We want to build a bottle depalletiser with a hoist gripper for small wineries and contract bottlers. Their people still unpack empty glass by hand. One operator should take a whole layer off the pallet, set it down upright and let it run on to the filler, at about 5,000 bottles an hour. Plan on 15 machines a year. It's a mid-priced product: solid, but no luxury.

Pallets are 1200 x 1000, loaded up to 2.0 m high. The bottle is 74 mm across, 300 tall, with a 29 mm neck. A layer is 15 nested rows of 16, so 240 bottles and 150 kg. Customers must be able to switch to bottles of 72 to 76 mm themselves, with hand tools. The machine gets a bay of 6.5 x 4.5 m with 4.3 m of clear height, and everything has to come in through a door 2.2 m high and wide. Keep it under 1.4 tonnes. The pallet arrives at one short end. The bottles leave through a long side near the other end, away from the operator, onto a filler conveyor whose belt is at 917 mm. There is 400 V three-phase for 1520 W of motors in all, and air at 6 bar, both from the roof. Halls run from 5 to 35 °C, floors get hosed, and glass breaks now and then.

Safety matters most. A power cut mustn't drop any bottles, nobody may be able to let go of a layer that's in the air, and a hoist that fails mustn't bring the load down on someone. Nothing may drip on the open bottles. People work at both the pallet and the table, so each place needs an emergency stop within reach.

## Design

## What 240 necks ask for

Nested bottles of 74 mm put the rows 74 x 0.866 = 64 mm apart. Between two rows of 29 mm necks, 35 mm stays free. A bottle weighs 0.625 kg, or 6.1 N. Held from two sides with an assumed friction of 0.4, it needs 7.7 N a side.

The pallet is 2.0 m high at the start. At the end, the necks of the last layer are about 450 mm above the floor. At 5,000 bottles an hour a layer may take 173 s.

## Layout

| Choice | Taken | Rejected, and why |
|---|---|---|
| Unloading | lift one layer, 150 kg | Raising the pallet and sweeping layers off: six layers are 900 kg on the lift |
| Grip | 16 flat tubes, inflated between the rows | 240 single neck grippers: 240 moving parts to service |
| Overhead support | runway on four columns | Jib crane: 3.5 kN on an arm of about 1.8 m puts 6.3 kN m into the customer's slab |
| Discharge | conveyor across the table's end | 3 m more in line: 7.9 m long in a 6.5 m bay |

The trolley carries a layer 1610 mm from the pallet's centre to the table. The table's guides stand 1307 mm apart around a nested layer of 1221 mm, so the operator has about 43 mm of aim on each side.

## The gripping head

Each tube is 14 mm wide when flat, which leaves 10.5 mm to each neck. At 0.4 bar a neck needs 7.7 / 0.04 = 190 mm² of contact a side, a strip 5 mm wide and 40 mm high. That only just holds it. A lifting grip should hold double, so tests must show 380 mm²; otherwise the pressure must rise, and with it the relief valve's 0.5 bar, the pressure switch's setting for lifting and the load on the backing plates. The tubes are rated for 1 bar.

The tubes slide by a bead into extruded carriers, which hang on two ledges. Two notched combs set the pitch and bear no load. For another bottle, four hand screws free the combs, combs of the new pitch go on, and the backing plates follow the outer tubes in slots of 20 mm each way. A 76 mm bottle moves the outer tube by 7.5 x 1.8 = 14 mm.

The frame is 40 x 40 x 2 tube. About 2.6 kN hangs on its two middle bars; with 650 N at each end and a lever of 555 mm to the posts, the stress is 360,000 / 3,470 = 104 MPa. One hook carries the head so that it swivels by hand, and a solid bar at the back balances the handles. The handles fold up, because their pendants would meet the floor before the tubes reach the last layer. A dished stainless tray catches chain oil above the bottles.

## Keeping hold of a layer

The grip valve has two stable positions, so a power cut leaves the tubes full, and a check valve, not in the model yet, must guard against loss of supply. The release line passes a solenoid valve that should open only when the load switch at the chain's dead end finds less than 60 kg at the hook, or when the pressure switch finds the tubes empty. The head weighs about 115 kg, or 265 kg with a layer, so at that setting a head that hangs on the chain keeps the valve shut even with one bottle in it. Set at 150 kg, as it still is in the model, the load switch takes a part layer under 35 kg, or 56 bottles, for an empty head. Without the pressure switch, the ejector couldn't suck the tubes flat once the empty head hangs on the chain again. The lever must also be pulled out before it moves.

A load arrester on a second trolley follows with its own rope.

## Drives

Friction is taken as 0.25 on the conveyors.

| Axis | Needed | Available |
|---|---|---|
| Lift, two falls | 267 kg x 9.81 / 2 x 0.029 m = 38 N m | 71 N m |
| Travel, 20 m/min | 350 kg x 0.333 / 0.8 s = 146 N, plus about 25 N rolling | 350 N; with the head empty, the two driven wheels slip at an estimated 220 N |
| Table, 1 m/min | (469 kg glass + 81 kg chain) x 9.81 x 0.25 x 0.0765 m = 103 N m | 150 N m, slips at 180 |
| Cross conveyor, 17 m/min | about 104 kg likewise, 20 N m | 60 N m |

The motors are 0.75, 0.15, 0.25 and 0.37 kW. Swivel and handles are moved by hand.

## Gantry and trolleys

Head, layer, hoist and trolleys come to about 350 kg. The runway is an I-section 160 high and 80 wide over 3130 mm. At mid-span it sees 3430 x 3130 / 4 / 129,800 = 21 MPa and sags about 1 mm. The hoist's 25 mm load pin sees 2,930 N x 27 mm / 1,530 = 52 MPa.

The columns are 80 x 80 x 4 tube. A side pull of 300 N gives each 75 N; even if the feet turn like pins, the top moves 5 mm, plus the bend of the cross beam. HEB 100 columns would add about 160 kg. Braced side beams stiffen the travel direction. The columns are spliced at 1870 mm, so the welded upper portal is 1860 wide and 1904 high and passes the door.

## Table and the corner

Fifteen slat chains make the table. Unsupported, its 35 mm head shaft would bow 5 mm at the limiter's slip torque (180 N m / 0.0765 m = 2350 N over 1344 mm), so an acetal saddle holds it near the middle. The polyamide sprockets are 84 mm long on 85 mm lanes, which leaves 1 mm, or 1.2%, to swell. The polyethylene guide board has a slot of 6 mm each way; over 1030 mm and 15 K it moves about 3 mm.

The bottles step down 1 mm onto a transfer plate and 1 mm more onto the cross conveyor, at 917 mm.

## Materials and processes at 15 a year

No piece justifies a mould. One simple extrusion die pays, because 240 carriers a year need an undercut slot 1180 mm long.

| Pieces | Material | Process and what it asks |
|---|---|---|
| Columns, beams, head frame | S235 tube | sawn, drilled, welded; vents in closed tubes, crush sleeves at most through-bolts |
| Runway | S235 flats | sawn, welded |
| Table sides, legs, cross members | S235, 3 and 4 mm | laser, folded; inner radius equal to thickness |
| Cross conveyor sides, tray, transfer plate | stainless 304 | laser, folded where needed; hand edges broken |
| Wheels, pinion, axles | C45 | turned; gears hobbed |
| Carriers | 6063-T6 | extruded, sawn, tapped |
| Conveyor shafts and axles | stainless 304 bar | sawn, keyed or tapped |
| Guide board, top rails, return rollers | HDPE | sawn, drilled |
| Cabinet | DC01 | laser, folded, welded |

Hoist, arrester, gearmotors, chains, sprockets, tubes, valves and electrics are bought.

## Cables and hoses

Mains and air come down at the cabinet's column. One cable follows the gantry to a feed box, and another reaches the trolley in a free loop. Leads drop beside the chain and follow the handles to the pendants. Air reaches the head through a coiled hose.

## Assembly and service

The table comes first, then the cross conveyor and guides, the gantry, the trolleys, the head and the cabinet. The trolleys run on from the runway's end before the stops are bolted in. A tube is changed by unscrewing its air stem and sliding it out of its carrier.

## Check against the brief

| Target | Verdict |
|---|---|
| 5,000 bottles an hour | To be tested with operators. Lifting, travel and air take about 45 s a layer; the table needs about 65 s to clear |
| 2.0 m pallet, last layer | Met for the tubes: their undersides reach from 192 to 2422 mm, and about 350 to 2000 is needed. At the top layer the hand valve is 1.97 m up; if tests show that operators can't reach it, it must hang lower |
| 150 kg layer | Met on the hoist, and on the steelwork at rest. Fatigue of the head frame's welds at the posts, with 104 MPa about 21 times an hour, has to be worked out; neck friction to be tested, wet glass included |
| Bottles of 72 to 76 mm | Met for the pitch, with one pair of combs per size. Grip to be tested at 76 mm, where a tube must swell 11.4 mm to reach a neck, against 10.5 mm at 74 |
| Bay and height | Met: 5.46 x 3.45 m, 3.75 m with handles swung out; 3.88 m high below the supply drops |
| Door | Met: the tightest piece, the upper portal, is 1.86 m wide and about 1.9 m high |
| Under 1.4 t | Met by estimate, 1100 to 1200 kg; to be weighed |
| Belt at 917 mm | Met, and the bottles leave through the long side away from the operator, 0.35 m from the machine's far end |
| 1520 W, 400 V | Met: exactly 1520 W |
| 5 to 35 °C, hosed floor, broken glass | Heat growth met on the guide board, 3 of 6 mm. If wet polyamide outgrows the sprockets' 1 mm, or the saddle's 0.6 mm round their 56 mm hubs, these need shorter hubs and a wider saddle; that has to be worked out. To be tested: the paint on the table, and whether the regulator makes up for a tube cut by glass |
| Power cut | To be tested: the valve stays put and the brakes close, but how long the shut-off tubes hold their pressure is open |
| No release in the air | Missed in the model: at 150 kg, the load switch lets a hanging head with fewer than 56 bottles open. It must be set at 60 kg; on an unbroken chain even the empty head then pulls 115 - 60 = 55 kg more. Missed also while the arrester carries the head: the load switch then finds no pull and opens the valve. A second switch must keep it shut. Where it feels the arrester's load, and how it tells that from the pull that winds the rope in, has to be worked out. How a head set down on a part layer rests has to be tested |
| Failed hoist | To be tested. The rope is pinned 95 mm off the hook line, so a caught head hangs aslant. Whether the grip holds at that slant, and what the catch puts on the runway, must be worked out first |
| No drips | Met for oil from hoist and chain, which hang inside the tray's 1040 x 1160 mm. Missed for the arrester: its case ends level with the rim, and the head sways. That case needs a drip pan, and how the pan is held without drilling the case has to be worked out |
| Emergency stops | Met at the pallet while the handles hang, on the column 0.7 m from the hook line. Missed there with the handles swung out: the operator then stands over 0.8 m from the button, and needs one on the pendant. Missed at the table: the cabinet's button is 0.9 m from that line, a step away. The pendants have none. The table needs its own button, just past the handles toward the discharge, where the pendants don't knock it, and both pendants one each, as hoists should have. The buttons' places and leads have to be worked out, with the cores that they need in the pendants' leads and the cables to the trolley |
| Mid price | Not costed |

One more point is open: the transfer plate is 191 mm long, so the last three rows of a batch stay on it and don't run on to the filler. The buyer has to be asked whether they may be pushed off by hand.

Not yet in the model that follows:

- The load switch's 60 kg setting, the check valve, the second switch on the release valve, the emergency stops at the table and on the pendants, the arrester's drip pan, and proof of the double grip, of the head frame's welds, and of the grip and the runway when the arrester catches the head: the design can't be released without them.

design.py (build123d, millimetres) builds the pieces and their assembly, and ends with product, the parts list, where each made piece names the folder of its shop programs. Part 1 of 7:

FILE: design.py
"""Bottle layer depalletiser: a portal gantry, a powered trolley with a chain hoist, a hand-guided head with
sixteen inflatable tubes, a slat-chain table and a cross conveyor.

X runs along the table toward the discharge, Y across it away from the operator, Z up.
"""

import math
from functools import cache

from build123d import *


# ---- Metric threads: pitch, clearance hole, across flats, bolt head height, nut height
THREAD = {4: (0.7, 4.5, 7, 2.8, 3.2), 5: (0.8, 5.5, 8, 3.5, 4.7), 6: (1, 6.6, 10, 4, 5.2), 8: (1.25, 9, 13, 5.3, 6.8),
          10: (1.5, 11, 16, 6.4, 8.4), 12: (1.75, 13.5, 18, 7.5, 10.8), 14: (2, 15.5, 21, 8.8, 12.8),
          16: (2, 17.5, 24, 10, 14.8), 20: (2.5, 22, 30, 12.5, 18)}
PITCH, CLEAR, FLATS, HEAD_H, NUT_H = ({d: row[k] for d, row in THREAD.items()} for k in range(5))
LOCK_NUT_H = {6: 7, 8: 9.2, 10: 11.4, 12: 14.4, 16: 19.6}  # ISO 7040
G18_D, G38_D = 9.73, 16.66  # ISO 228 G1/8 and G3/8
PIPE_PITCH = {G18_D: 0.907, G38_D: 1.337}
LEAD_IN = 0.5
EDGE_BREAK = 0.3  # on cut sheet edges that a hand or a cable meets
CRUSH = {6: (10, 1.5), 10: (16, 2.5), 12: (18, 2.5)}  # diameter and wall of the sleeve round a bolt that crosses a tube

# ---- Gantry
SPAN, COLUMN_Y = 3130, 890  # the columns at the pallet end, where the second braces land
COLUMN, COLUMN_WALL, COLUMN_TOP = 80, 4, 3770
FLOOR_W, FLOOR_L, FLOOR_T, FLOOR_OUT, PLATE_R = 250, 280, 12, 25, 15
ANCHOR_X, ANCHOR_Y = 95, 115
FOOT_W, FOOT_L, FOOT_T, FOOT_TOP = 240, 140, 12, 80
JACK_X, JACK_L = 90, 130
VENT_D, DRAIN_D = 6, 14
CAP_W, CAP_T, CAP_R = 76, 4, 6
SPLICE_Z, SPLICE_L, SPLICE_T, SPLICE_HOLES = 1870, 360, 10, (45, 135)
STATION_Z, STATION_W, STATION_H, STATION_WALL, STATION_ENTRY, STATION_SCREW = 1400, 68, 53, 2, 15, (22, 41)  # the stop button at the pallet
STRETCHER_W, STRETCHER_H, STRETCHER_WALL, STRETCHER_Z = 80, 50, 3, 178
BEAM_H, BEAM_L = 100, 2 * COLUMN_Y - COLUMN
BEAM_Z = COLUMN_TOP - BEAM_H
ARM, ARM_WALL, ARM_Z = 70, 3, 3495
TRUSS_T, TRUSS_Z, TRUSS_L, TRUSS_BOLTS = 8, 2630, 960, (2665, 3070, 3200, 3330)
ARM_X = COLUMN / 2 + TRUSS_T
ARM_L = SPAN - 2 * ARM_X
BRACE_ANGLE, BRACE_Z = 32, 2756
BRACE_L = (ARM_Z - BRACE_Z) / math.sin(math.radians(BRACE_ANGLE))
STRINGER_H, STRINGER_W, STRINGER_T, STRINGER_Y = 140, 70, 4, 515
STRINGER_X = COLUMN / 2 + 5
STRINGER_L = SPAN - 2 * STRINGER_X
CLEAT, CLEAT_T, CLEAT_L, CLEAT_Z, CLEAT_MARK, CLEAT_BOLTS = 60, 6, 125, 3680, 38, (3702, 3748)
SEAT_W, SEAT_L, SEAT_T, SEAT_Y = 160, 190, 10, 530
RUNWAY_W, RUNWAY_H, FLANGE_T, WEB_T, RUNWAY_OVER = 80, 160, 10, 6, 150
RUNWAY_L, RUNWAY_Z = SPAN + 2 * RUNWAY_OVER, BEAM_Z - RUNWAY_H
HANGER_Y = 24
TIE_X, TIE_W, TIE_BOLT_Y, BULKHEAD_Y, BULKHEAD_D = -1685, 90, 478, 350, 16
TIE_L = STRINGER_Y - RUNWAY_W / 2
STOP, STOP_T, STOP_L, STOP_Z, STOP_BOLTS = 80, 8, 60, 3565, (32, 62)
BUFFER_D, BUFFER_H, BUFFER_Y = 30, 20, 62
LIMIT_X, LIMIT_Y, LIMIT_PITCH = -2400, -22, 40
SWITCH_Z, SWITCH_W, SWITCH_PITCH, SWITCH_FOOT = 3626, 40, 60, 6  # behind the runway's web
FEED_BOX, FEED_BOX_X, FEED_BOX_Z = (150, 90, 55), -1680, 3765
FEED_BOX_GLANDS = ((-75, -15, -1, 0), (75, -15, 1, 0), (75, 20, 1, 0), (40, 45, 0, 1))
BOX_SCREW_X, BOX_WALL = 15, 3
AIR_INLET, DISTRIBUTOR_STUD, DISTRIBUTOR_FOOT, DISTRIBUTOR_PORT = (5, -913), 32, 5, 26

# ---- Trolleys
HOOK_X, ARRESTER_X = -815, -430
TRAVEL = (-1670, 100)  # from buffer to buffer
PALLET_STOP, TABLE_SLOW, TABLE_STOP = -1640, -190, 0  # the travel at which the limit switches act
GAUGE, CHEEK_T, CHEEK_X, CHEEK_TOP, CHEEK_KNEE, CHEEK_R = 116, 8, 110, 140, 30, 22
TREAD_D, TREAD_W, RIM_D, WHEEL_W, WHEEL_X, WHEEL_Y = 64, 26, 80, 38, 48, 15
AXLE_Z = RUNWAY_Z + FLANGE_T + TREAD_D / 2
BEARING_BORE, BEARING_D, BEARING_W, BEARING_RING, BEARING_AT = 17, 40, 12, 24.4, 7  # 6203
WHEEL_SHOULDER_D = 34
BORE_CLIP_D, BORE_CLIP_W, BORE_CLIP_T = 42.5, 1.85, 1.75  # DIN 472 40
SHAFT_CLIP_D, SHAFT_CLIP_W, SHAFT_CLIP_T = 16.2, 1.1, 1  # DIN 471 17
AXLE_COLLAR_D, AXLE_TIP, AXLE_STUD_L, AXLE_THREAD_L = 22, 3, 23, 17
PIN_Z, PIN_D, PIN_PLAY, PIN_END_L, PIN_THREAD_L, PIN_EDGE = 3455, 25, 0.4, 36, 26, 28
EYE_W, SLEEVE_D, SLEEVE_WALL = 30, 32, 3
STAY_D, STAY_X, STAY_TAP = 20, 88, 22
STAY_Z = RUNWAY_Z - 1 - STAY_D / 2
MODULE, WHEEL_TEETH, PINION_TEETH, BACKLASH, PINION_DROP = 2, 42, 18, 0.2, 36
PINION_W, PINION_BORE, PINION_KEY_W, PINION_KEY_TO, PINION_Y = 12, 14, 5, 9.3, 42  # DIN 6885 5 x 5
PINION_HUB_D, PINION_RECESS_D, PINION_RECESS = 26, 20, 5  # washer and screw lie sunk, clear of the runway's flange
PINION_L = PINION_W + PINION_RECESS
PINION_PLAY, PINION_NIP, PINION_TAP = 0.02, 0.5, 12.5  # shaft end H7/g6, short of the washer, with centre hole DIN 332 DS M5
PINION_WASHER_D, PINION_WASHER_T = 18, 2  # ISO 7094 M5
PINION_Z = AXLE_Z - PINION_DROP
PILOT_D, DRIVE_SCREW = 44, (45, -28)
TRAVEL_MOTOR_AT, TRAVEL_RATIO = (-52, 39), 12
TOW_W, TOW_T = 36, 6
CHEEK_OUT = GAUGE / 2 + CHEEK_T
TROLLEY_BOX, TROLLEY_BOX_X, TROLLEY_BOX_Y, TROLLEY_BOX_Z = (190, 200, 90), -740, -345, 3537
OUTRIGGER_W, OUTRIGGER_T, OUTRIGGER_FOOT, OUTRIGGER_X, OUTRIGGER_HOLE = 40, 4, 70, -640, 48
TROLLEY_BOX_SCREWS = (OUTRIGGER_X - OUTRIGGER_HOLE - TROLLEY_BOX_X, PIN_Z - TROLLEY_BOX_Z)
TROLLEY_BOX_GLANDS = (*[(x, -100, 0, -1) for x in (-70, -35, 0, 35, 70)], (-95, -10, -1, 0))

# ---- Hoist, about the hook line at the height of its shafts
HOIST_Z, FALL = 3325, 29  # the falls hang one pitch radius to each side
LIFT = (-1450, 780)
FIRST_STAGE, SECOND_STAGE = (1, 14, 84), (1.5, 13, 69)  # module, pinion, wheel
DRUM_Y = 2 * FALL
LAY_Y = DRUM_Y - SECOND_STAGE[0] * sum(SECOND_STAGE[1:]) / 2
MOTOR_Y = LAY_Y - FIRST_STAGE[0] * sum(FIRST_STAGE[1:]) / 2
HOIST_YS, HOIST_ZS, HOIST_R = (-116, 122), (-88, 88), 26
FAN_END, MOTOR_END, GEAR_START, GEAR_WALL, GEAR_END, BRAKE_END = -112, -88, 62, 114, 128, 190
BAY_XS, BAY_Y, LID_XS, LID_ZS, LID_Y = (-98, 172), -184, (-78, 156), (-72, 58), -200
STATOR_D, ROTOR_D, STACK = 106, 59, (-50, 22)
BUCKET_W, BUCKET_L, BUCKET_AT, BUCKET_ZS = 150, 180, (-42, 148), (-295, -96)
SWIVEL_Z, SHEAVE_UP, BALL_D = 1352, 50, 24
HOOK_Z, HOOK_R, HOOK_D = 1291, 24, 16  # DIN 15400
LATCH_X, LATCH_Z, LATCH_T = 9, -22, 0.8

# ---- Head
FRAME_Z, FRAME_Y, FRAME_L, FRAME_W, BAR, BAR_WALL = 1143, 35, 1290, 1150, 40, 2
FRAME_LOW = FRAME_Z - BAR
FRONT_Y, BACK_Y = FRAME_Y - FRAME_W / 2, FRAME_Y + FRAME_W / 2
SPINE_Y, SPINE_L = 60, FRAME_L - 2 * BAR
BALANCE_W, BALANCE_H, BALANCE_L, BALANCE_X = 25, 35, 855, 200
POST, POST_X, POST_L, PEDESTAL_T = 30, 50, 61, 12
LIFTING_W, LIFTING_T, LIFTING_BOLT, LIFTING_R = 220, 8, 88, 10
HOSE_HOLE, HOSE_HOLE_AT, HOSE_D, COIL_R = 16.5, (-60, 145), 10, 46
COIL_LINE = [(0, (-1728, 348, 3500)), (2, (-1712, 335, 3160)), (4, (-1612, 312, 2830)), (7, (-1490, 286, 2430)), (10, (-1375, 260, 2135)),
             (14, (-1252, 240, 1883)), (18, (-1128, 220, 1709)), (21, (-1003, 200, 1631))]  # turns of the air hose so far, and the coil's middle there
EYE_T, EYE_HOLE_W, EYE_HOLE_L, EYE_RING = 10, 30, 40, 12
LUG_W, LUG_H, LUG_HOLE, LUG_X = 44, 28, 13.5, 95
TRAY_L, TRAY_W, TRAY_T, TRAY_R, TRAY_RUN, TRAY_SLOPE, TRAY_RIM = 1040, 1160, 1.5, 2, 400, 10, 18
TRAY_SEAM = 0.05
TRAY_Z = FRAME_Z + POST_L + PEDESTAL_T
BONDED_T = 1.5  # bonded seals close the holes in the tray's floor
LIFTING_TOP = TRAY_Z + TRAY_T + BONDED_T + LIFTING_T
TUBES, ROW_PITCH, TUBE_Y = 16, 64, 5
ROWS = [(k - (TUBES - 1) / 2) * ROW_PITCH for k in range(TUBES)]
TUBE_L, TUBE_H, TUBE_W, TUBE_WALL, TUBE_NECK, TUBE_SWELL = 1280, 100, 14, 2, 6, 12
TUBE_SEAM, TUBE_TAPER = 12, 28
TUBE_HALF = TUBE_L / 2 - TUBE_SEAM - TUBE_TAPER
FLANK_YS, FLANK_ROOT, OUTER_SWELL = (4 - TUBE_H, -12), 4, 9
BEAD_W, BEAD_H, BEAD_PLAY = 14, 9, 1
VALVE_D, VALVE_H, VALVE_TAP, VALVE_TAIL_D, VALVE_BORE, VALVE_L = 12, 9.5, 8, 4.5, 3, 22.5
CARRIER_L, CARRIER_W, CARRIER_H, CARRIER_WEB, CARRIER_HEAD, CARRIER_NECK = 1180, 20, 30, 12, 4, 10
CARRIER_LIP, CARRIER_PLAY, CARRIER_TAP = 2.5, 0.5, 12
CARRIER_Z = FRAME_LOW - CARRIER_PLAY
TUBE_Z = CARRIER_Z - CARRIER_H
LEDGE_L, LEDGE_W, LEDGE_T, LEDGE_YS = 1180, 25, 8, (FRONT_Y + BAR, BACK_Y - BAR)
STUD_WASHER_D, STUD_WASHER_T = 35, 3
LEDGE_ROOM = 2  # beside the sleeve on each of a carrier's studs, for the scatter of the welded frame
LEDGE_TOP, STUD_IN = CARRIER_Z + BAR - BAR_WALL, LEDGE_W + LEDGE_ROOM + CRUSH[6][0] / 2
COMB_YS, COMB_T, COMB_R, KNOB_X = (1, 42), 3, 3, 575
STOP_STUD_YS = (LEDGE_YS[0] + STUD_IN, LEDGE_YS[1] - STUD_IN)
STOP_STUD_L = 70
STEM_Y, STEM_HEX, STEM_HEX_H, STEM_L, STEM_THREAD_L, STEM_BORE, STEM_HOLE = -250, 12, 12, 24, 11, 3.5, 8.5
BARB_D, BARB_RIDGE, BARB_L, BARB_TIP = 6, 7, 14, 5
BACKING_T, BACKING_H, BACKING_FLANGE, BACKING_L, BACKING_X = 5, 92, 48, 1290, 498
BACKING_EAR_W, BACKING_EAR_L, BACKING_MARK, BACKING_SHIFT = 88, 160, 50, 20
MANIFOLD, MANIFOLD_WALL, MANIFOLD_L, MANIFOLD_END, INLET_X = 30, 6, 1030, 30, -128
MANIFOLD_Y, MANIFOLD_Z = -SPINE_Y - BAR / 2 - MANIFOLD / 2, FRAME_Z - BAR / 2
FITTING_H, MAIN_D, SOCKET_ROOM = 21, 16, 18
AIR_PLATE_L, AIR_PLATE_W, AIR_PLATE_T, AIR_PLATE_AT, AIR_PLATE_BOLTS = 400, 210, 3, (-370, 145), (-78, 178)
AIR_Y, AIR_XS, AIR_SCREW_Y, AIR_PORT_Z = 150, (-525, -365, -275, -200), 12, 18
SET_DOWN_X, EJECTOR_Y = -450, 222
AIR_BODY, PILOT_X, NOZZLE_X, TAKE_OFF_X = 36, 22, 11, -32

# ---- Handles
HANDLE_X, HANDLE_W, HANDLE_T, HANDLE_Z, KNEE_Y = 220, 80, 5, 1138, -775  # the drops pass the guide brackets with 27 to spare
HANDLE_FOOT, HANDLE_BOLT_X, HANDLE_BOLT_Z = 25, 24, 1118
HANDLE_HEEL = 50
DROP_L, CROSSBAR_H, CROSSBAR_Z = 360, 70, 962
LEAD_OUT, LEAD_TIE_ZS, LEAD_TIE_W, LEAD_TIE_T = 22, (1075, 836), 4.8, 1.3
LEAF_L, LEAF_T, KNUCKLE_D, KNUCKLE_OFF, LEAF_SCREW, HINGE_PIN = 36, 3, 11, 5, (25, 24), 5
STRAP_W, STRAP_T, STRAP_ZS, STRAP_BOLT_ZS, STRAP_BOLT_X = 76, 5, (605, 830), (790, 816), -22
PENDANT_Z, PENDANT_SCREW_X = 625, 16
GUARD_W, GUARD_T, GUARD_ZS, GUARD_CHEEK, GUARD_CHEEK_H = 62, 2, (974, 1076), 55, 70
GUARD_BOLT_X, GUARD_BOLT_Z, HAND_VALVE_Z, GUARD_WINDOW = 18, 986, 1038, (46, 34)

# ---- Conveyors
LINK, SLAT_W, SLAT_T, SLAT_GAP, HINGE_W, BARREL_D, TOOTH_W = 38.1, 82.5, 4, 3, 42, 13, 22  # ISO 4348 slat chain
LANE, LANES, OUT_LANES, SPROCKET_TEETH = 85, 15, 3, 25
PITCH_R, CHAIN_R, CENTRES, LINKS = 76.5, 84, 3000, 170
SHAFT_Z, IDLER_X = 835, -1510
DRIVE_X = IDLER_X + CENTRES
TABLE_Y, TABLE_XS, SIDE_ZS, SIDE_T, SIDE_FLANGE = 672, (-1620, 1655), (745, 920), 4, 33
FLANGE_BOLT_Y, SHAFT_HOLE, TAKE_UP = 652, 50, 10
JOINT_W, JOINT_H, JOINT_T, JOINT_BOLTS = 110, 140, 12, [(-28, 52), (28, 52), (-28, 10), (28, 10), (0, -48)]
JOINT_X, SPARE_HOLE, SMALL_HOLES = -14, (-1340, 52), [(-930, 45), (-670, 45), (-845, -65)]
FLANGE_STRAP_L, FLANGE_STRAP_W, FLANGE_STRAP_T, FLANGE_STRAP_BOLTS = 150, 20, 8, (-58, -24, 24, 58)
COVER_T, COVER_TOP, COVER_LOW, COVER_TAB, COVER_BOLT, COVER_BOLT_ZS = 3, 78, 30, 42, 26, (890, 775)
MEMBER_XS, MEMBER_T, MEMBER_LOW, MEMBER_TOP, MEMBER_FLANGE = (-1340, -660, 200, 760, 1350), 3, -35, 58, 26
MEMBER_TAB, MEMBER_TAB_ZS, MEMBER_BOLT = 40, (-28, 40), (28, 7)
TRACK_T, TRACK_H, TRACK_PLAY, HORN_L, HORN_H = 4, 30, 0.4, 10, 1
TRACK_SHORT = 40  # the tracks stop a link short of each shaft, where the slats dip
TRACK_L = CENTRES - 2 * TRACK_SHORT
STRIP_W, STRIP_T, STRIP_LIP, STRIP_GRIP = 40, 3, 10, 0.04
STRIP_Z = SHAFT_Z + CHAIN_R - SLAT_T
TRACK_Z = STRIP_Z - STRIP_T - TRACK_H
SHAFT_D, KEY_W, KEY_H, KEY_DEPTH, KEY_L, SHAFT_TAP, SHAFT_TAIL = 35, 10, 8, 5, 50, 30, 48  # DIN 6885
HUB_D, COLLAR_D, COLLAR_W = 56, 56, 16  # DIN 705
HUB_L = 84  # the polyamide sprockets and idlers have room to swell within their lanes
STEADY_BEAM_W, STEADY_BEAM_H, STEADY_BEAM_WALL, STEADY_BEAM_L = 60, 40, 4, 1180
STEADY_T, STEADY_H, STEADY_NOSE, STEADY_PLAY, STEADY_FOOT, STEADY_BOLT = 16, 84, 15, 0.6, (32, 10), 18
STEADY_X, STEADY_Y = MEMBER_XS[-1] - MEMBER_BOLT[0] + MEMBER_T + STEADY_BEAM_W, LANE / 2
UNIT_L, UNIT_W, UNIT_BOLTS, UNIT_T, UNIT_RING = 161, 90, 130, 15, 46.1  # UCFL207
INSERT_ZS, GRUB_Z, SPACER_D, SPACER_WALL = (1.5, 44.4), 38.5, 44, 4
ROLLER_XS, ROLLER_D, ROLLER_WALL, ROLLER_ROD_D = (-1080, -260, 380, 1000), 32, 5.8, 20
ROLLER_ROD_END, TABLE_ROLLER_L, OUT_ROLLER_L = 12, 1268, 294  # room to grow through 35 K and more
LEG_XS, LEG_TOP_W, LEG_LOW_W, LEG_DEPTH, LEG_LOW = (-710, 1370), 185, 90, 60, 22
LEG_CAP_L, LEG_CAP_T, LEG_CAP_BOLT = 280, 6, 118
LEG_TOP = SIDE_ZS[0] - LEG_CAP_T
LEG_BOLT_ZS, LEG_SLOT = (62, 142), 22
SHOE_L, SHOE_W, SHOE_T, SHOE_ANCHOR, SHOE_Y = 235, 50, 8, 95, 651
TONGUE_W, TONGUE_T, TONGUE_L = 60, 12, 170
RAIL_W, RAIL_H, RAIL_WALL, RAIL_Z = 100, 40, 2, 350
TRANSFER_XS, TRANSFER_T, TRANSFER_EAR, TRANSFER_SCREW_Y = (1512, 1703), 4, 720, 693
TRANSFER_STEP, NOSE_T, NOSE_ANGLE = 1, 0.6, 12  # the bottles step down onto the plate, and again onto the cross conveyor
TRANSFER_Z, OUT_DROP = STRIP_Z - TRANSFER_STEP, 2 * TRANSFER_STEP
OUT_Z, OUT_LOW = SHAFT_Z - OUT_DROP, SIDE_ZS[0] - OUT_DROP
BEARER_X, BEARER_ZS, BEARER_SHIFT = 1605, (864, 908), 2
BEARER_Z = sum(BEARER_ZS) / 2
GEARBOX_ZS, WORM_X, PRIMARY_X, PRIMARY_TOP, WORM_TOP = (56, 186), -63, -15, 345, 110
GEARBOX_MID = sum(GEARBOX_ZS) / 2
PRIMARY_RATIO, TABLE_WORM_RATIO, OUT_WORM_RATIO = 11, 60, 40
TORQUE_X, TORQUE_T, TORQUE_HOLE, TORQUE_SCREW, TORQUE_BOLT = -200, 6, 56, 34, 38
TORQUE_BLOCK_W, TORQUE_BLOCK_L = 40, 110
GUIDE_XS, GUIDE_Y, GUIDE_Z, GUIDE_GAP, GUIDE_D, GUIDE_BOLT_Z = (-1470, -440, 80, 970, BEARER_X), 658, 979, 48, 14, 880
CLAMP_BACK, CLAMP_H, CROSS_ROD_L, CROSS_ROD_TAP = 10, 84, 70, 12
GUIDE_SLEEVE = 8  # keeps the screws from squeezing the plastic guides
GUIDE_HOLE, GUIDE_GROWTH = GUIDE_SLEEVE + 0.2, 6  # a slot at one of its screws lets each plastic guide grow and shrink with heat
NEAR_ROD_XS, FAR_ROD_X, BOARD_XS, BOARD_H, BOARD_T = (-1600, 1705), -80, (-1590, -100), 60, 12
SENSOR_X, SENSOR_Y, SENSOR_ZS, CELL_Z, JAM_CELL_Y = -345, -714, (525, 970), 938, 1350
CELL_LENS = 26
REFLECTOR_W, REFLECTOR_T, REFLECTOR_OFF, REFLECTOR_ZS, REFLECTOR_BOLT_ZS = 40, 6, 26, (848, 898, 995), (860, 884)
SLIDE_XS, SLIDE_H, SLIDE_T, SLIDE_Z, SLIDE_END = (-405, -155), 30, 10, 778, 15
BLOCK_W, BLOCK_H, BLOCK_D, BLOCK_SCREW = 50, 40, 52, 16
OUT_X, OUT_IDLER_Y, OUT_OVER, OUT_HALF, OUT_T, OUT_R, OUT_FLANGE = 1832, -880, 95, 148, 3, 4, 27
OUT_DRIVE_Y = OUT_IDLER_Y + CENTRES
OUT_FACE, OUT_BOLT_X = OUT_HALF + OUT_T, 166
OUT_MEMBER_YS, OUT_ROLLER_YS, OUT_LEG_YS = (-640, 100, 1050, 1700), (-250, 600, 1400), (-860, 1900)
CORNER, CORNER_T, CORNER_L, CORNER_MARK, CORNER_BOLT = 50, 5, 130, 38, 50
SADDLE_L, SADDLE_H, SADDLE_BOLT_Y, SUPPORT_BOLT_Y = 200, 50, 75, 42
PIPE, PIPE_WALL, PIPE_ZS, BIPOD_X, BIPOD_ZS = 50, 2, (55, 681), 165, (70, 205)
OUT_BACK_YS, OUT_FRONT_YS = (-550, 250, 900, 1800), (900, 1800)
FRONT_GUIDE_X, BACK_GUIDE_X, MOUTH_R = OUT_X - 124, OUT_X + 134, 30  # the far guide bends into the front one, 9 out over the first lane
OUT_END = 2210  # the next conveyor holds the guides' far ends
OUT_BACK_ROD, OUT_FRONT_ROD, TOP_RAIL_YS = (-640, OUT_END), (OUT_FRONT_YS[0], OUT_END), (700, OUT_END)
TOP_RAIL_W, TOP_RAIL_H, TOP_RAIL_OFF = 25, 40, 18
BOARD_SCREWS, TOP_RAIL_SCREWS = [x - BOARD_XS[0] for x in GUIDE_XS[:2]], [y - TOP_RAIL_YS[0] for y in OUT_FRONT_YS]
FAR_ROD_LEGS = (FRONT_GUIDE_X - FAR_ROD_X, OUT_FRONT_ROD[0] - GUIDE_Y - 1)

# ---- Cabinet, about the middle of its back, z toward the operator
CABINET_X, CABINET_Z, CABINET_W, CABINET_H, CABINET_D = 87, 1380, 600, 580, 215
SKIN, END_T, BODY_D, LIP, GUTTER = 1.5, 3, 195, 20, 14.5
DOOR_EDGE, DOOR_GAP, PIVOT_IN, PIVOT_HOLE = 15, 1, 9, 5.3
PIVOT = (-CABINET_W / 2 + PIVOT_IN, CABINET_D - PIVOT_IN)
SEAL_W, SEAL_T = 10, 6
MOUNT_L, MOUNT_W, MOUNT_T, MOUNT_BOLT = 630, 40, 8, 250
PANEL_W, PANEL_T, PANEL_GAP = 530, 4, 10
PANEL_TOP = SKIN + PANEL_GAP + PANEL_T
DIN_YS, DUCT_YS, DIN_L, DIN_SCREW, DIN_H = (175, 15, -170), (95, -80), 440, 205, 7.5  # EN 60715 35 x 7.5
BUTTON_HOLE, GLAND_HOLE = 22.3, 20.4  # IEC 60947-5-1 and M20
START_AT, STOP_ATS, EMERGENCY_AT, SELECTOR_AT, ISOLATOR_AT = (-15, 190), ((-15, 115), (-115, 40)), (-15, 40), (85, 40), (105, 152)
LOCK_X, LOCK_Y = 250, 168
DOOR_SCREWS, WALL_SCREWS = ((-190, -190), (-60, -190)), ((-5, 175), (-170, 125), (-210, 150))  # x, y on the door; y, z on the left wall
GLAND_XS, GLAND_Z = (-110, -70, -30, 10, 50, 90, 130), 55
WIREWAY_W, WIREWAY_T, WIREWAY_ZS, WIREWAY_SLOT, WIREWAY_PITCH, WIREWAY_SCREWS = 50, 2, (570, 1080), (30, 8), 50, (590, 1060)
GUN_X, GUN_Z = -15, 545
EARTH_AT = (-170, -235)

# ================================================================ Features
X, Y, Z, O = Vector(1, 0, 0), Vector(0, 1, 0), Vector(0, 0, 1), Vector(0, 0, 0)
LOW = (Align.CENTER, Align.CENTER, Align.MIN)
CUT, BOTH = Mode.SUBTRACT, (-1, 1)


def seat(at, way=Z, across=None):
    """A place whose z points along way and whose x points along across."""
    return Location(Plane(origin=at, x_dir=across or (Y if abs(way.X) > 0.9 else X), z_dir=way))


def length(ends):
    return ends[1] - ends[0]


def middle(ends):
    return (ends[0] + ends[1]) / 2


def lanes(count):
    return [(k - (count - 1) / 2) * LANE for k in range(count)]


def pad(xs, ys, zs, r=0, along="z", mode=Mode.ADD):
    """Extrudes a rectangle between these limits; the edges that run along the named axis have radius r."""
    way, across, w, h, deep = {"x": (X, Y, ys, zs, xs), "y": (Y, Z, zs, xs, ys), "z": (Z, X, xs, ys, zs)}[along]
    with BuildSketch(Plane(origin=[middle(v) for v in (xs, ys, zs)], x_dir=across, z_dir=way)) as outline:
        RectangleRounded(abs(length(w)), abs(length(h)), r) if r else Rectangle(abs(length(w)), abs(length(h)))
    extrude(outline.sketch, amount=abs(length(deep)) / 2, both=True, mode=mode)


def slab(w, h, deep, r=0):
    """A plate or a length of flat bar, centred on the z axis, from z = 0."""
    pad((-w / 2, w / 2), (-h / 2, h / 2), (0, deep), r)


def boss(d, spots, way, deep, mode=Mode.ADD):
    with Locations(*[seat(spot, way) for spot in spots]):
        Cylinder(d / 2, deep, align=LOW, mode=mode)


def drill(d, spots, way, deep):
    boss(d, spots, way, deep, CUT)


def pointed_hole(d, spot, way, deep):
    drill(d, [spot], way, deep)
    with Locations(seat(Vector(spot) + way * deep, way)):
        Cone(d / 2, 0, d / 2 / math.tan(math.radians(59)), align=LOW, mode=CUT)


def blind_tap(d, spot, way, deep):
    """A blind thread, with the tap drill running three pitches on."""
    drill(d, [spot], way, deep)
    pointed_hole(round(d - PITCH[d], 1), spot, way, deep + 3 * PITCH[d])


def hollow_section(w, h, wall, deep, start=0):
    """EN 10219 tube along z."""
    with BuildSketch(Plane.XY.offset(start)) as section:
        RectangleRounded(w, h, 2 * wall)
        RectangleRounded(w - 2 * wall, h - 2 * wall, wall, mode=CUT)
    extrude(section.sketch, amount=deep)


def sleeved_holes(d, spots, way, across, wall):
    """Bolt holes across a tube; the first wall lets the crush sleeve in."""
    drill(CLEAR[d], spots, way, across)
    drill(CRUSH[d][0] + 0.5, spots, way, wall)


def prism(points, deep, plane=Plane.XY, r=0, mode=Mode.ADD):
    with BuildSketch(plane) as outline:
        Polygon(*points, align=None)
        if r:
            fillet(outline.vertices(), r)
    extrude(outline.sketch, amount=deep, dir=plane.z_dir, mode=mode)


def hexagon(flats, zs, mode=Mode.ADD):
    with BuildSketch(Plane.XY.offset(zs[0])) as outline:
        RegularPolygon(flats / 2, 6, major_radius=False)
    extrude(outline.sketch, amount=length(zs), mode=mode)


def turned(profile, mode=Mode.ADD):
    """Revolves a profile of (diameter, z) about z."""
    with BuildSketch(Plane.XZ) as half:
        Polygon(*[(d / 2, z) for d, z in profile], align=None)
    revolve(half.sketch.faces(), Axis.Z, mode=mode)


def fold(edge, t, r, angle, straight):
    """Adds a bend and a flange to a sheet. edge: its ends on the underside, metal to the left, and the sheet's up.
    A positive angle folds up. Gives the flange's free edge, for the next fold."""
    a, b, up = (Vector(v) for v in edge)
    out = (b - a).normalized().cross(up)
    plane, turn = Plane(origin=a, x_dir=out, z_dir=out.cross(up)), math.radians(angle)
    centre = t + r if angle > 0 else -r

    def spot(high, share, on=0):
        swung = share * turn
        return ((centre - high) * math.sin(swung) + on * math.cos(turn), centre - (centre - high) * math.cos(swung) + on * math.sin(turn))

    with BuildSketch(plane) as section:
        with BuildLine():
            for high in (0, t):
                ThreePointArc(spot(high, 0), spot(high, 0.5), spot(high, 1))
            Line(spot(0, 0), spot(t, 0))
            Polyline(spot(0, 1), spot(0, 1, straight), spot(t, 1, straight), spot(t, 1))
        make_face()
    extrude(section.sketch, amount=(b - a).length, dir=(b - a).normalized())
    end = plane.from_local_coords(spot(0, 1, straight))
    return end, end + (b - a), up * math.cos(turn) - out * math.sin(turn)


def break_edges(rims, size):
    """Chamfers these cut edges or outlines; size 0 leaves the blank as it is cut."""
    if size:
        chamfer(list(dict.fromkeys(edge for rim in rims for edge in rim.edges())), size)


def outlines(piece, way, levels=(0, -1)):
    """The outlines of the faces that lie square to way, at these of their levels along it."""
    stacked = piece.faces().filter_by(Axis(O, way)).group_by(Axis(O, way))
    return [face.outer_wire() for level in levels for face in stacked[level]]


def channel_rims(piece):
    """Both ends of a channel along x, and the tips of its flanges."""
    return outlines(piece, X) + outlines(piece, Z, [-1])


def spur(module, teeth, plane, width, turn=0):
    """A 20 degree involute gear with a tooth at that angle."""
    pitch, pressure = module * teeth / 2, math.radians(20)
    base, root, tip = pitch * math.cos(pressure), pitch - 1.25 * module, pitch + module
    foot = max(base, root)

    def flank(radius, k, side):
        roll = math.acos(min(1, base / radius))
        half = (math.pi * module / 2 - BACKLASH) / (2 * pitch) + math.tan(pressure) - pressure - math.tan(roll) + roll
        angle = math.radians(turn) + 2 * math.pi * k / teeth + side * half
        return radius * math.cos(angle), radius * math.sin(angle)

    with BuildSketch(plane) as outline:
        edges = []
        for k in range(teeth):
            for side in BOTH:
                edges.append(Edge.make_three_point_arc(*[flank(r, k, side) for r in (foot, (foot + tip) / 2, tip)]))
                if foot > root:
                    edges.append(Edge.make_line(flank(root, k, side), flank(foot, k, side)))
            edges += [Edge.make_line(flank(tip, k, -1), flank(tip, k, 1)), Edge.make_line(flank(root, k, 1), flank(root, k + 1, -1))]
        add(Face(Wire(edges)))
    extrude(outline.sketch, amount=width, dir=plane.z_dir)


def meshed(toward, driver, teeth):
    """The turn of a gear that lies at the angle toward from a driver with a tooth at 0."""
    return toward + 180 - (180 - driver * toward) / teeth


def round_holes(part):
    """Each round hole of a piece: its diameter and both ends of its axis."""
    found = []
    for face in part.faces().filter_by(GeomType.CYLINDER):
        axis = face.axis_of_rotation
        if axis is None or not face.is_circular_concave:
            continue
        along = [((edge @ share) - axis.position).dot(axis.direction) for edge in face.edges() for share in (0, 0.25, 0.5, 0.75, 1)]
        if face.area > 1.2 * math.pi * face.radius * (max(along) - min(along)):
            found.append((round(2 * face.radius, 2), *[axis.position + axis.direction * end(along) for end in (min, max)]))
    return found


# ================================================================ Standard parts
def shank(d, long):
    turned([(0, 0), (d, 0), (d, 0.6 - long), (d - 1.2, -long), (0, -long)])


def hex_body(d, high):
    flats, edge = FLATS[d], 0.06 * FLATS[d]
    hexagon(flats, (0, high))
    turned([(0, 0), (flats - 0.2, 0), (1.2 * flats, edge), (1.2 * flats, high - edge), (flats - 0.2, high), (0, high)], Mode.INTERSECT)


@cache
def make_hex_bolt(d, long):
    with BuildPart() as bolt:
        hex_body(d, HEAD_H[d])
        shank(d, long)
    return bolt.part


@cache
def make_flange_bolt():
    """DIN 6921, M6 x 55."""
    with BuildPart() as bolt:
        hex_body(6, 6.6)
        turned([(0, 0), (14.2, 0), (14.2, 1.1), (9.6, 2), (0, 2)])
        shank(6, 55)
    return bolt.part


@cache
def make_cap_screw(d, long):
    head, key = {4: (7, 3), 5: (8.5, 4), 6: (10, 5), 8: (13, 6)}[d]
    with BuildPart() as screw:
        turned([(0, 0), (head, 0), (head, 0.9 * d), (head - 0.2 * d, d), (0, d)])
        hexagon(key, (0.45 * d, d), CUT)
        shank(d, long)
    return screw.part


@cache
def make_button_screw(d, long):
    head, key = {4: (7.6, 2.5), 5: (9.5, 3), 6: (10.5, 4)}[d]
    with BuildPart() as screw:
        turned([(0, 0), (head, 0), (head, 0.08 * d), (0.9 * head, 0.22 * d), (0.5 * head, 0.55 * d), (0, 0.55 * d)])
        hexagon(key, (0.15 * d, d), CUT)
        shank(d, long)
    return screw.part


@cache
def make_flanged_screw(long):
    """ISO 7380-2, M6. Its flange spans the slot in a plastic guide."""
    with BuildPart() as screw:
        add(make_button_screw(6, long))
        boss(13.6, [O], Z, 1.2)
    return screw.part


@cache
def make_nut(d):
    with BuildPart() as nut:
        hex_body(d, NUT_H[d])
        drill(d, [O], Z, NUT_H[d])
    return nut.part


@cache
def make_nylon_insert_nut(d):
    with BuildPart() as nut:
        hex_body(d, NUT_H[d])
        turned([(0, NUT_H[d]), (0.94 * FLATS[d], NUT_H[d]), (0.8 * FLATS[d], LOCK_NUT_H[d]), (0, LOCK_NUT_H[d])])
        drill(d, [O], Z, LOCK_NUT_H[d])
    return nut.part


@cache
def make_stud(d, long):
    with BuildPart() as stud:
        shank(d, long)
    return stud.part


@cache
def make_set_screw(d, long):
    with BuildPart() as screw:
        shank(d, long)
        hexagon(d / 2, (-d / 2, 0), CUT)
    return screw.part


@cache
def make_ring(bore, outside, wide):
    """A washer, spacer, seal or bearing ring."""
    with BuildPart() as ring:
        turned([(bore, 0), (outside, 0), (outside, wide), (bore, wide)])
    return ring.part


@cache
def make_circlip(bore, outside, thick):
    with BuildPart() as clip:
        turned([(bore, 0), (outside, 0), (outside, thick), (bore, thick)])
        pad((-2, 2), (-outside, 0), (0, thick), mode=CUT)
    return clip.part


@cache
def make_anchor(d, grip):
    """A wedge anchor with its washer and nut."""
    with BuildPart() as anchor:
        boss(d, [(0, 0, -grip)], Z, grip + 2.5 * d)
        boss(2 * d, [O], Z, 2.5)
        hexagon(FLATS[d], (2.5, 2.5 + NUT_H[d]))
    return anchor.part


@cache
def make_key(long):
    with BuildPart() as key:
        with BuildSketch():
            SlotOverall(long, KEY_W)
        extrude(amount=KEY_H)
    return key.part


@cache
def make_lock_nut(d, flats):
    with BuildPart() as nut:
        hexagon(flats, (0, 5))
        drill(d, [O], Z, 5)
    return nut.part


@cache
def make_gland():
    with BuildPart() as gland:
        turned([(13, -10), (20, -10), (20, 0), (22, 0), (22, 21), (17, 27), (13, 27)])
        hexagon(24, (0, 5))
        hexagon(24, (10, 19))
        drill(13, [O], Z, 27)
    return gland.part


@cache
def make_fitting():
    with BuildPart() as fitting:
        hexagon(14, (0, 5))
        turned([(0, -6), (G18_D, -6), (G18_D, 0), (13.8, 0), (13.8, 18.5), (12, 18.5), (12, FITTING_H), (0, FITTING_H)])
        drill(6, [(0, 0, -6)], Z, 27)
        drill(8.2, [(0, 0, 2.5)], Z, FITTING_H)
    return fitting.part


# ================================================================ Gantry
ANCHORS = [(i * ANCHOR_X, j * ANCHOR_Y + FLOOR_OUT, 0) for i in BOTH for j in BOTH]
JACKS = [(s * JACK_X, 0, 0) for s in BOTH]
STATION_SCREWS = [(s * STATION_SCREW[0], s * STATION_SCREW[1]) for s in BOTH]
STOP_XS = (HOOK_X - CHEEK_X + TRAVEL[0] - BUFFER_H, ARRESTER_X + CHEEK_X + TRAVEL[1] + BUFFER_H)
RUNWAY_X = -SPAN - RUNWAY_OVER
SWITCH_XS = (HOOK_X - CHEEK_X + PALLET_STOP, ARRESTER_X + CHEEK_X + TABLE_SLOW, ARRESTER_X + CHEEK_X + TABLE_STOP)
SWITCH_SCREW_XS = [x + s * SWITCH_PITCH / 2 for x in SWITCH_XS for s in BOTH]


@cache
def make_floor_plate():
    with BuildPart() as plate:
        pad((-FLOOR_W / 2, FLOOR_W / 2), (FLOOR_OUT - FLOOR_L / 2, FLOOR_OUT + FLOOR_L / 2), (0, FLOOR_T), PLATE_R)
        drill(CLEAR[12], ANCHORS, Z, FLOOR_T)
        drill(20, JACKS, Z, FLOOR_T)  # tapped M20; the studs are screwed in, then welded
    return plate.part


@cache
def make_foot_plate():
    with BuildPart() as plate:
        slab(FOOT_W, FOOT_L, FOOT_T, PLATE_R)
        drill(CLEAR[20], JACKS, Z, FOOT_T)
        drill(DRAIN_D, [O], Z, FOOT_T)  # drains the column
    return plate.part


def lower_column():
    long = SPLICE_Z - FOOT_TOP
    hollow_section(COLUMN, COLUMN, COLUMN_WALL, long)
    drill(CLEAR[12], [(0, -COLUMN / 2, long - z) for z in SPLICE_HOLES], Y, COLUMN)


@cache
def make_lower_column():
    """Its outer face is tapped for the stop station, which goes on whichever side the pallet is worked from."""
    with BuildPart() as column:
        lower_column()
        drill(4, [(x, -COLUMN / 2, STATION_Z + z - FOOT_TOP) for x, z in STATION_SCREWS], Y, COLUMN_WALL)
    return column.part


@cache
def make_cabinet_column():
    with BuildPart() as column:
        lower_column()
        sleeved_holes(10, [(0, -COLUMN / 2, CABINET_Z + s * MOUNT_BOLT - FOOT_TOP) for s in BOTH], Y, COLUMN, COLUMN_WALL)
        tapped = [(0, z) for z in WIREWAY_SCREWS] + [(GUN_X, GUN_Z)]
        drill(4, [(x, -COLUMN / 2, z - FOOT_TOP) for x, z in tapped], Y, COLUMN_WALL)
    return column.part


@cache
def make_stop_station():
    """With its contact block, two lugs, and the gland in its upper entry."""
    inside, entry = (STATION_WALL - STATION_W / 2, STATION_W / 2 - STATION_WALL), (0, STATION_W / 2 + 24, STATION_ENTRY)
    with BuildPart() as station:
        slab(STATION_W, STATION_W, STATION_H, 5)
        slab(STATION_W - 10, 2 * STATION_SCREW[1] + 12, STATION_WALL, 5)
        boss(24, [entry], -Y, 24)
        pad(inside, inside, (STATION_WALL, STATION_H - STATION_WALL), 3, mode=CUT)
        drill(13, [entry], -Y, 28)
        pad((-15, 15), (-20, 20), (STATION_WALL, STATION_H), 2)
        drill(22, [(0, 0, STATION_H)], -Z, 14)
        drill(CLEAR[4], STATION_SCREWS, Z, STATION_WALL)
    return station.part


@cache
def make_upper_column():
    with BuildPart() as column:
        hollow_section(COLUMN, COLUMN, COLUMN_WALL, COLUMN_TOP - SPLICE_Z)
        drill(CLEAR[12], [(0, -COLUMN / 2, z) for z in SPLICE_HOLES], Y, COLUMN)
        sleeved_holes(12, [(COLUMN / 2, 0, z - SPLICE_Z) for z in TRUSS_BOLTS], -X, COLUMN, COLUMN_WALL)
    return column.part


@cache
def make_column_cap():
    with BuildPart() as cap:
        slab(CAP_W, CAP_W, CAP_T, CAP_R)
    return cap.part


@cache
def make_splice_plate(edge=EDGE_BREAK):
    with BuildPart() as plate:
        slab(COLUMN, SPLICE_L, SPLICE_T, CAP_R)
        drill(CLEAR[12], [(0, s * y, 0) for s in BOTH for y in SPLICE_HOLES], Z, SPLICE_T)
        break_edges(outlines(plate, Z), edge)
    return plate.part


@cache
def make_column_stretcher():
    with BuildPart() as stretcher:
        hollow_section(STRETCHER_W, STRETCHER_H, STRETCHER_WALL, BEAM_L)
        drill(VENT_D, [(0, -STRETCHER_H / 2, BEAM_L / 2)], Y, STRETCHER_WALL)  # weld vent
    return stretcher.part


@cache
def make_cross_beam():
    with BuildPart() as beam:
        hollow_section(COLUMN, BEAM_H, COLUMN_WALL, BEAM_L)
        sleeved_holes(12, [(0, -BEAM_H / 2, BEAM_L / 2 + s * HANGER_Y) for s in BOTH], Y, BEAM_H, COLUMN_WALL)
        cleats = [BEAM_L / 2 + s * (STRINGER_Y + CLEAT_MARK) for s in BOTH]
        sleeved_holes(10, [(COLUMN / 2, z - BEAM_Z - BEAM_H / 2, at) for at in cleats for z in CLEAT_BOLTS], -X, COLUMN, COLUMN_WALL)
    return beam.part


def crush_sleeve(d, long):
    outside, wall = CRUSH[d]
    boss(outside, [O], -Z, long)
    drill(outside - 2 * wall, [O], -Z, long)


@cache
def make_truss_sleeve():
    with BuildPart() as sleeve:
        crush_sleeve(12, COLUMN - COLUMN_WALL)
    return sleeve.part


@cache
def make_cleat_sleeve():
    with BuildPart() as sleeve:
        crush_sleeve(10, COLUMN - COLUMN_WALL)
    return sleeve.part


@cache
def make_hanger_sleeve():
    with BuildPart() as sleeve:
        crush_sleeve(12, BEAM_H - COLUMN_WALL)
    return sleeve.part


@cache
def make_seat_plate():
    with BuildPart() as plate:
        slab(SEAT_W, SEAT_L, SEAT_T, CAP_R)
    return plate.part


@cache
def make_side_beam():
    with BuildPart() as beam:
        hollow_section(ARM, ARM, ARM_WALL, ARM_L)
        drill(VENT_D, [(0, ARM / 2, ARM_L / 2)], -Y, ARM_WALL)  # weld vent
    return beam.part


@cache
def make_brace():
    with BuildPart() as brace:
        hollow_section(ARM, ARM, ARM_WALL, BRACE_L + 2 * ARM, -ARM)
        split(bisect_by=Plane.XY.rotated((0, -BRACE_ANGLE, 0)), keep=Keep.TOP)
        split(bisect_by=Plane.XY.offset(BRACE_L).rotated((0, 90 - BRACE_ANGLE, 0)), keep=Keep.BOTTOM)
        drill(VENT_D, [(ARM / 2, 0, BRACE_L / 2)], -X, ARM_WALL)  # weld vent
    return brace.part


@cache
def make_truss_plate():
    with BuildPart() as plate:
        slab(TRUSS_T, COLUMN, TRUSS_L)
        drill(CLEAR[12], [(-TRUSS_T / 2, 0, z - TRUSS_Z) for z in TRUSS_BOLTS], X, TRUSS_T)
    return plate.part


def stringer(up):
    """A channel along z with its back on y = 0; up is the way along x that points to the roof."""
    start = -SPAN + STRINGER_X
    pad((-STRINGER_H / 2, STRINGER_H / 2), (0, STRINGER_W), (0, STRINGER_L))
    pad((STRINGER_T - STRINGER_H / 2, STRINGER_H / 2 - STRINGER_T), (STRINGER_T, STRINGER_W), (0, STRINGER_L), mode=CUT)
    mark = COLUMN / 2 + CLEAT_MARK - STRINGER_X
    drill(CLEAR[10], [(up * (z - BEAM_Z - STRINGER_H / 2), 0, at) for z in CLEAT_BOLTS for at in (mark, STRINGER_L - mark)], Y, STRINGER_T)
    drill(CLEAR[10], [(-up * STRINGER_H / 2, STRINGER_Y - TIE_BOLT_Y, TIE_X - start)], X * up, STRINGER_T)
    return start


@cache
def make_near_stringer():
    with BuildPart() as channel:
        start = stringer(-1)
        high = BEAM_Z + STRINGER_H / 2 - FEED_BOX_Z
        drill(CLEAR[6], [(high, 0, FEED_BOX_X + s * BOX_SCREW_X - start) for s in BOTH], Y, STRINGER_T)
    return channel.part


@cache
def make_far_stringer():
    with BuildPart() as channel:
        stringer(1)
    return channel.part


def angle_section(leg, t, long):
    prism([(0, 0), (leg, 0), (leg, t), (t, t), (t, leg), (0, leg)], long)


@cache
def make_cleat():
    with BuildPart() as cleat:
        angle_section(CLEAT, CLEAT_T, CLEAT_L)
        drill(CLEAR[10], [(CLEAT_MARK, 0, z - CLEAT_Z) for z in CLEAT_BOLTS], Y, CLEAT_T)
        drill(CLEAR[10], [(0, CLEAT_MARK, z - CLEAT_Z) for z in CLEAT_BOLTS], X, CLEAT_T)
    return cleat.part


@cache
def make_top_flange():
    with BuildPart() as flange:
        slab(RUNWAY_W, FLANGE_T, RUNWAY_L)
        drill(CLEAR[12], [(s * HANGER_Y, -FLANGE_T / 2, x - RUNWAY_X) for s in BOTH for x in (0, -SPAN)], Y, FLANGE_T)
        drill(6, [(LIMIT_Y, -FLANGE_T / 2, LIMIT_X + s * LIMIT_PITCH / 2 - RUNWAY_X) for s in BOTH], Y, FLANGE_T)
    return flange.part


@cache
def make_runway_web():
    with BuildPart() as web:
        slab(WEB_T, RUNWAY_H - 2 * FLANGE_T, RUNWAY_L)
        bolts = [x + s * b for x, s in zip(STOP_XS, BOTH) for b in STOP_BOLTS]
        drill(CLEAR[10], [(-WEB_T / 2, STOP_Z - RUNWAY_Z - RUNWAY_H / 2, x - RUNWAY_X) for x in bolts], X, WEB_T)
        drill(6, [(-WEB_T / 2, SWITCH_Z - RUNWAY_Z - RUNWAY_H / 2, x - RUNWAY_X) for x in SWITCH_SCREW_XS], X, WEB_T)  # tapped for the limit switches
    return web.part

@cache
def make_running_flange():
    with BuildPart() as flange:
        slab(RUNWAY_W, FLANGE_T, RUNWAY_L)
    return flange.part


def tie():
    pad((-TIE_W / 2, TIE_W / 2), (0, TIE_L), (0, FLANGE_T))
    drill(CLEAR[10], [(0, TIE_BOLT_Y - RUNWAY_W / 2, 0)], Z, FLANGE_T)


@cache
def make_near_tie(edge=EDGE_BREAK):
    with BuildPart() as flat:
        tie()
        break_edges(flat.edges().filter_by(Axis.Y), edge)
    return flat.part


@cache
def make_far_tie(edge=EDGE_BREAK):
    with BuildPart() as flat:
        tie()
        drill(HOSE_HOLE, [(0, BULKHEAD_Y - RUNWAY_W / 2, 0)], Z, FLANGE_T)
        break_edges(flat.edges().filter_by(Axis.Y), edge)
    return flat.part


@cache
def make_end_stop():
    with BuildPart() as stop:
        angle_section(STOP, STOP_T, STOP_L)
        drill(CLEAR[10], [(x, 0, STOP_L / 2) for x in STOP_BOLTS], Y, STOP_T)
        drill(8, [(0, BUFFER_Y - WEB_T / 2, STOP_L / 2)], X, STOP_T)  # tapped for the buffer
    return stop.part


@cache
def make_buffer():
    with BuildPart() as buffer:
        boss(BUFFER_D, [O], Z, BUFFER_H)
        fillet(buffer.edges().group_by(Axis.Z)[-1], 3)
        shank(8, 20)
    return buffer.part


@cache
def make_bulkhead():
    """A ring under its hexagon seals the hole in the tray's floor."""
    with BuildPart() as union:
        hexagon(22, (0, 6))
        turned([(0, -24), (BULKHEAD_D, -24), (BULKHEAD_D, 0), (18, 0), (18, 28), (0, 28)])
        drill(10.1, [(0, 0, -24)], Z, 52)
    return union.part


@cache
def make_air_distributor():
    port = (0, 0, DISTRIBUTOR_PORT)
    with BuildPart() as block:
        slab(30, 30, 50, 4)
        pad((-15, 15), (-15, DISTRIBUTOR_STUD + 12), (0, DISTRIBUTOR_FOOT), 4)
        drill(8, [(0, DISTRIBUTOR_STUD)], Z, DISTRIBUTOR_FOOT)
        drill(20.2, [(0, 0, DISTRIBUTOR_PORT - 8)], Z, 50)
        drill(HOSE_D + 0.2, [port], Y, 15)
        drill(8.2, [port], X, 15)
    return block.part


@cache
def make_travel_sensor():
    """Looks down past the runway on the motor plate, which passes under it for the last 195 of the travel."""
    with BuildPart() as sensor:
        slab(60, 24, 3, 3)
        pad((-8, 8), (-5, 5), (3, 85))
        pad((-12, 12), (-52, 18), (85, 150), 4, "x")
        boss(14, [(0, CHEEK_T / 2 - CHEEK_OUT - LIMIT_Y, 85)], -Z, 2)
        drill(CLEAR[6], [(s * LIMIT_PITCH / 2, 0, 0) for s in BOTH], Z, 3)
    return sensor.part


@cache
def make_travel_limit_switch():
    """Stands out from the web along z, and looks down, along -y, on the trolleys' far plates."""
    with BuildPart() as switch:
        slab(SWITCH_PITCH + 18, SWITCH_W, SWITCH_FOOT, 4)
        slab(SWITCH_W, SWITCH_W, CHEEK_OUT + 6, 4)
        boss(14, [(0, -SWITCH_W / 2, CHEEK_OUT - (CHEEK_T + WEB_T) / 2)], -Y, 2)
        drill(CLEAR[6], [(s * SWITCH_PITCH / 2, 0) for s in BOTH], Z, SWITCH_FOOT)
    return switch.part


@cache
def make_junction_box(size, screws, glands):
    """A wall box on z = 0 with its terminal strip; glands: (x, y, way in x, way in y) on its walls."""
    w, h, deep = size
    with BuildPart() as box:
        slab(w, h, deep - 12, 6)
        pad((BOX_WALL - w / 2, w / 2 - BOX_WALL), (BOX_WALL - h / 2, h / 2 - BOX_WALL), (BOX_WALL, deep), 3, mode=CUT)
        pad((-w / 2 + 15, w / 2 - 15), (12, 30), (BOX_WALL, deep / 2 + 5))
        drill(CLEAR[6], [(screws[0] + s * BOX_SCREW_X, screws[1], 0) for s in BOTH], Z, BOX_WALL)
        for x, y, *way in glands:
            spot, way = Vector(x, y, deep / 2 - 5), Vector(*way)
            boss(24, [spot], way, 24)
            drill(14, [spot - way * BOX_WALL], way, 30)
    return box.part


@cache
def make_box_lid(size):
    w, h, deep = size
    with BuildPart() as lid:
        pad((-w / 2, w / 2), (-h / 2, h / 2), (deep - 12, deep), 6)
        fillet(lid.edges().group_by(Axis.Z)[-1], 3)
        pad((BOX_WALL - w / 2, w / 2 - BOX_WALL), (BOX_WALL - h / 2, h / 2 - BOX_WALL), (deep - 12, deep - BOX_WALL), 3, mode=CUT)
        boss(9, [(i * (w / 2 - 11), j * (h / 2 - 11), deep) for i in BOTH for j in BOTH], Z, 1)  # its captive screws
    return lid.part


# ================================================================ Trolleys
def cheek():
    """A trolley's side plate about its load pin."""
    prism([(-PIN_EDGE, -PIN_EDGE), (PIN_EDGE, -PIN_EDGE), (CHEEK_X, CHEEK_KNEE - 12), (CHEEK_X, CHEEK_TOP), (WHEEL_X / 2, CHEEK_TOP),
           (0, CHEEK_TOP - CHEEK_R), (-WHEEL_X / 2, CHEEK_TOP), (-CHEEK_X, CHEEK_TOP), (-CHEEK_X, CHEEK_KNEE - 12)], CHEEK_T, r=CHEEK_R)
    drill(16.3, [O], Z, CHEEK_T)
    drill(12.1, [(s * WHEEL_X, AXLE_Z - PIN_Z, 0) for s in BOTH], Z, CHEEK_T)
    drill(CLEAR[10], [(s * STAY_X, STAY_Z - PIN_Z, 0) for s in BOTH], Z, CHEEK_T)


@cache
def make_trolley_plate():
    with BuildPart() as plate:
        cheek()
    return plate.part


@cache
def make_motor_plate():
    with BuildPart() as plate:
        cheek()
        drill(PILOT_D + 0.3, [(0, PINION_Z - PIN_Z, 0)], Z, CHEEK_T)
        drill(CLEAR[8], [(s * DRIVE_SCREW[0], PINION_Z - PIN_Z + DRIVE_SCREW[1], 0) for s in BOTH], Z, CHEEK_T)
    return plate.part


WHEEL_BORE = [(BEARING_D + 2 * LEAD_IN, 0), (BEARING_D, LEAD_IN), (BEARING_D, BEARING_AT + BEARING_W),
              (WHEEL_SHOULDER_D, BEARING_AT + BEARING_W), (WHEEL_SHOULDER_D, WHEEL_W)]
WHEEL_TREAD = [(TREAD_D - 2, 0), (TREAD_D, 1), (TREAD_D, TREAD_W)]


def tread_and_bore():
    turned([(0, 0), *WHEEL_TREAD, (0, TREAD_W)])
    turned([(0, 0), *WHEEL_BORE, (0, WHEEL_W)], CUT)
    drill(BORE_CLIP_D, [(0, 0, BEARING_AT)], -Z, BORE_CLIP_W)
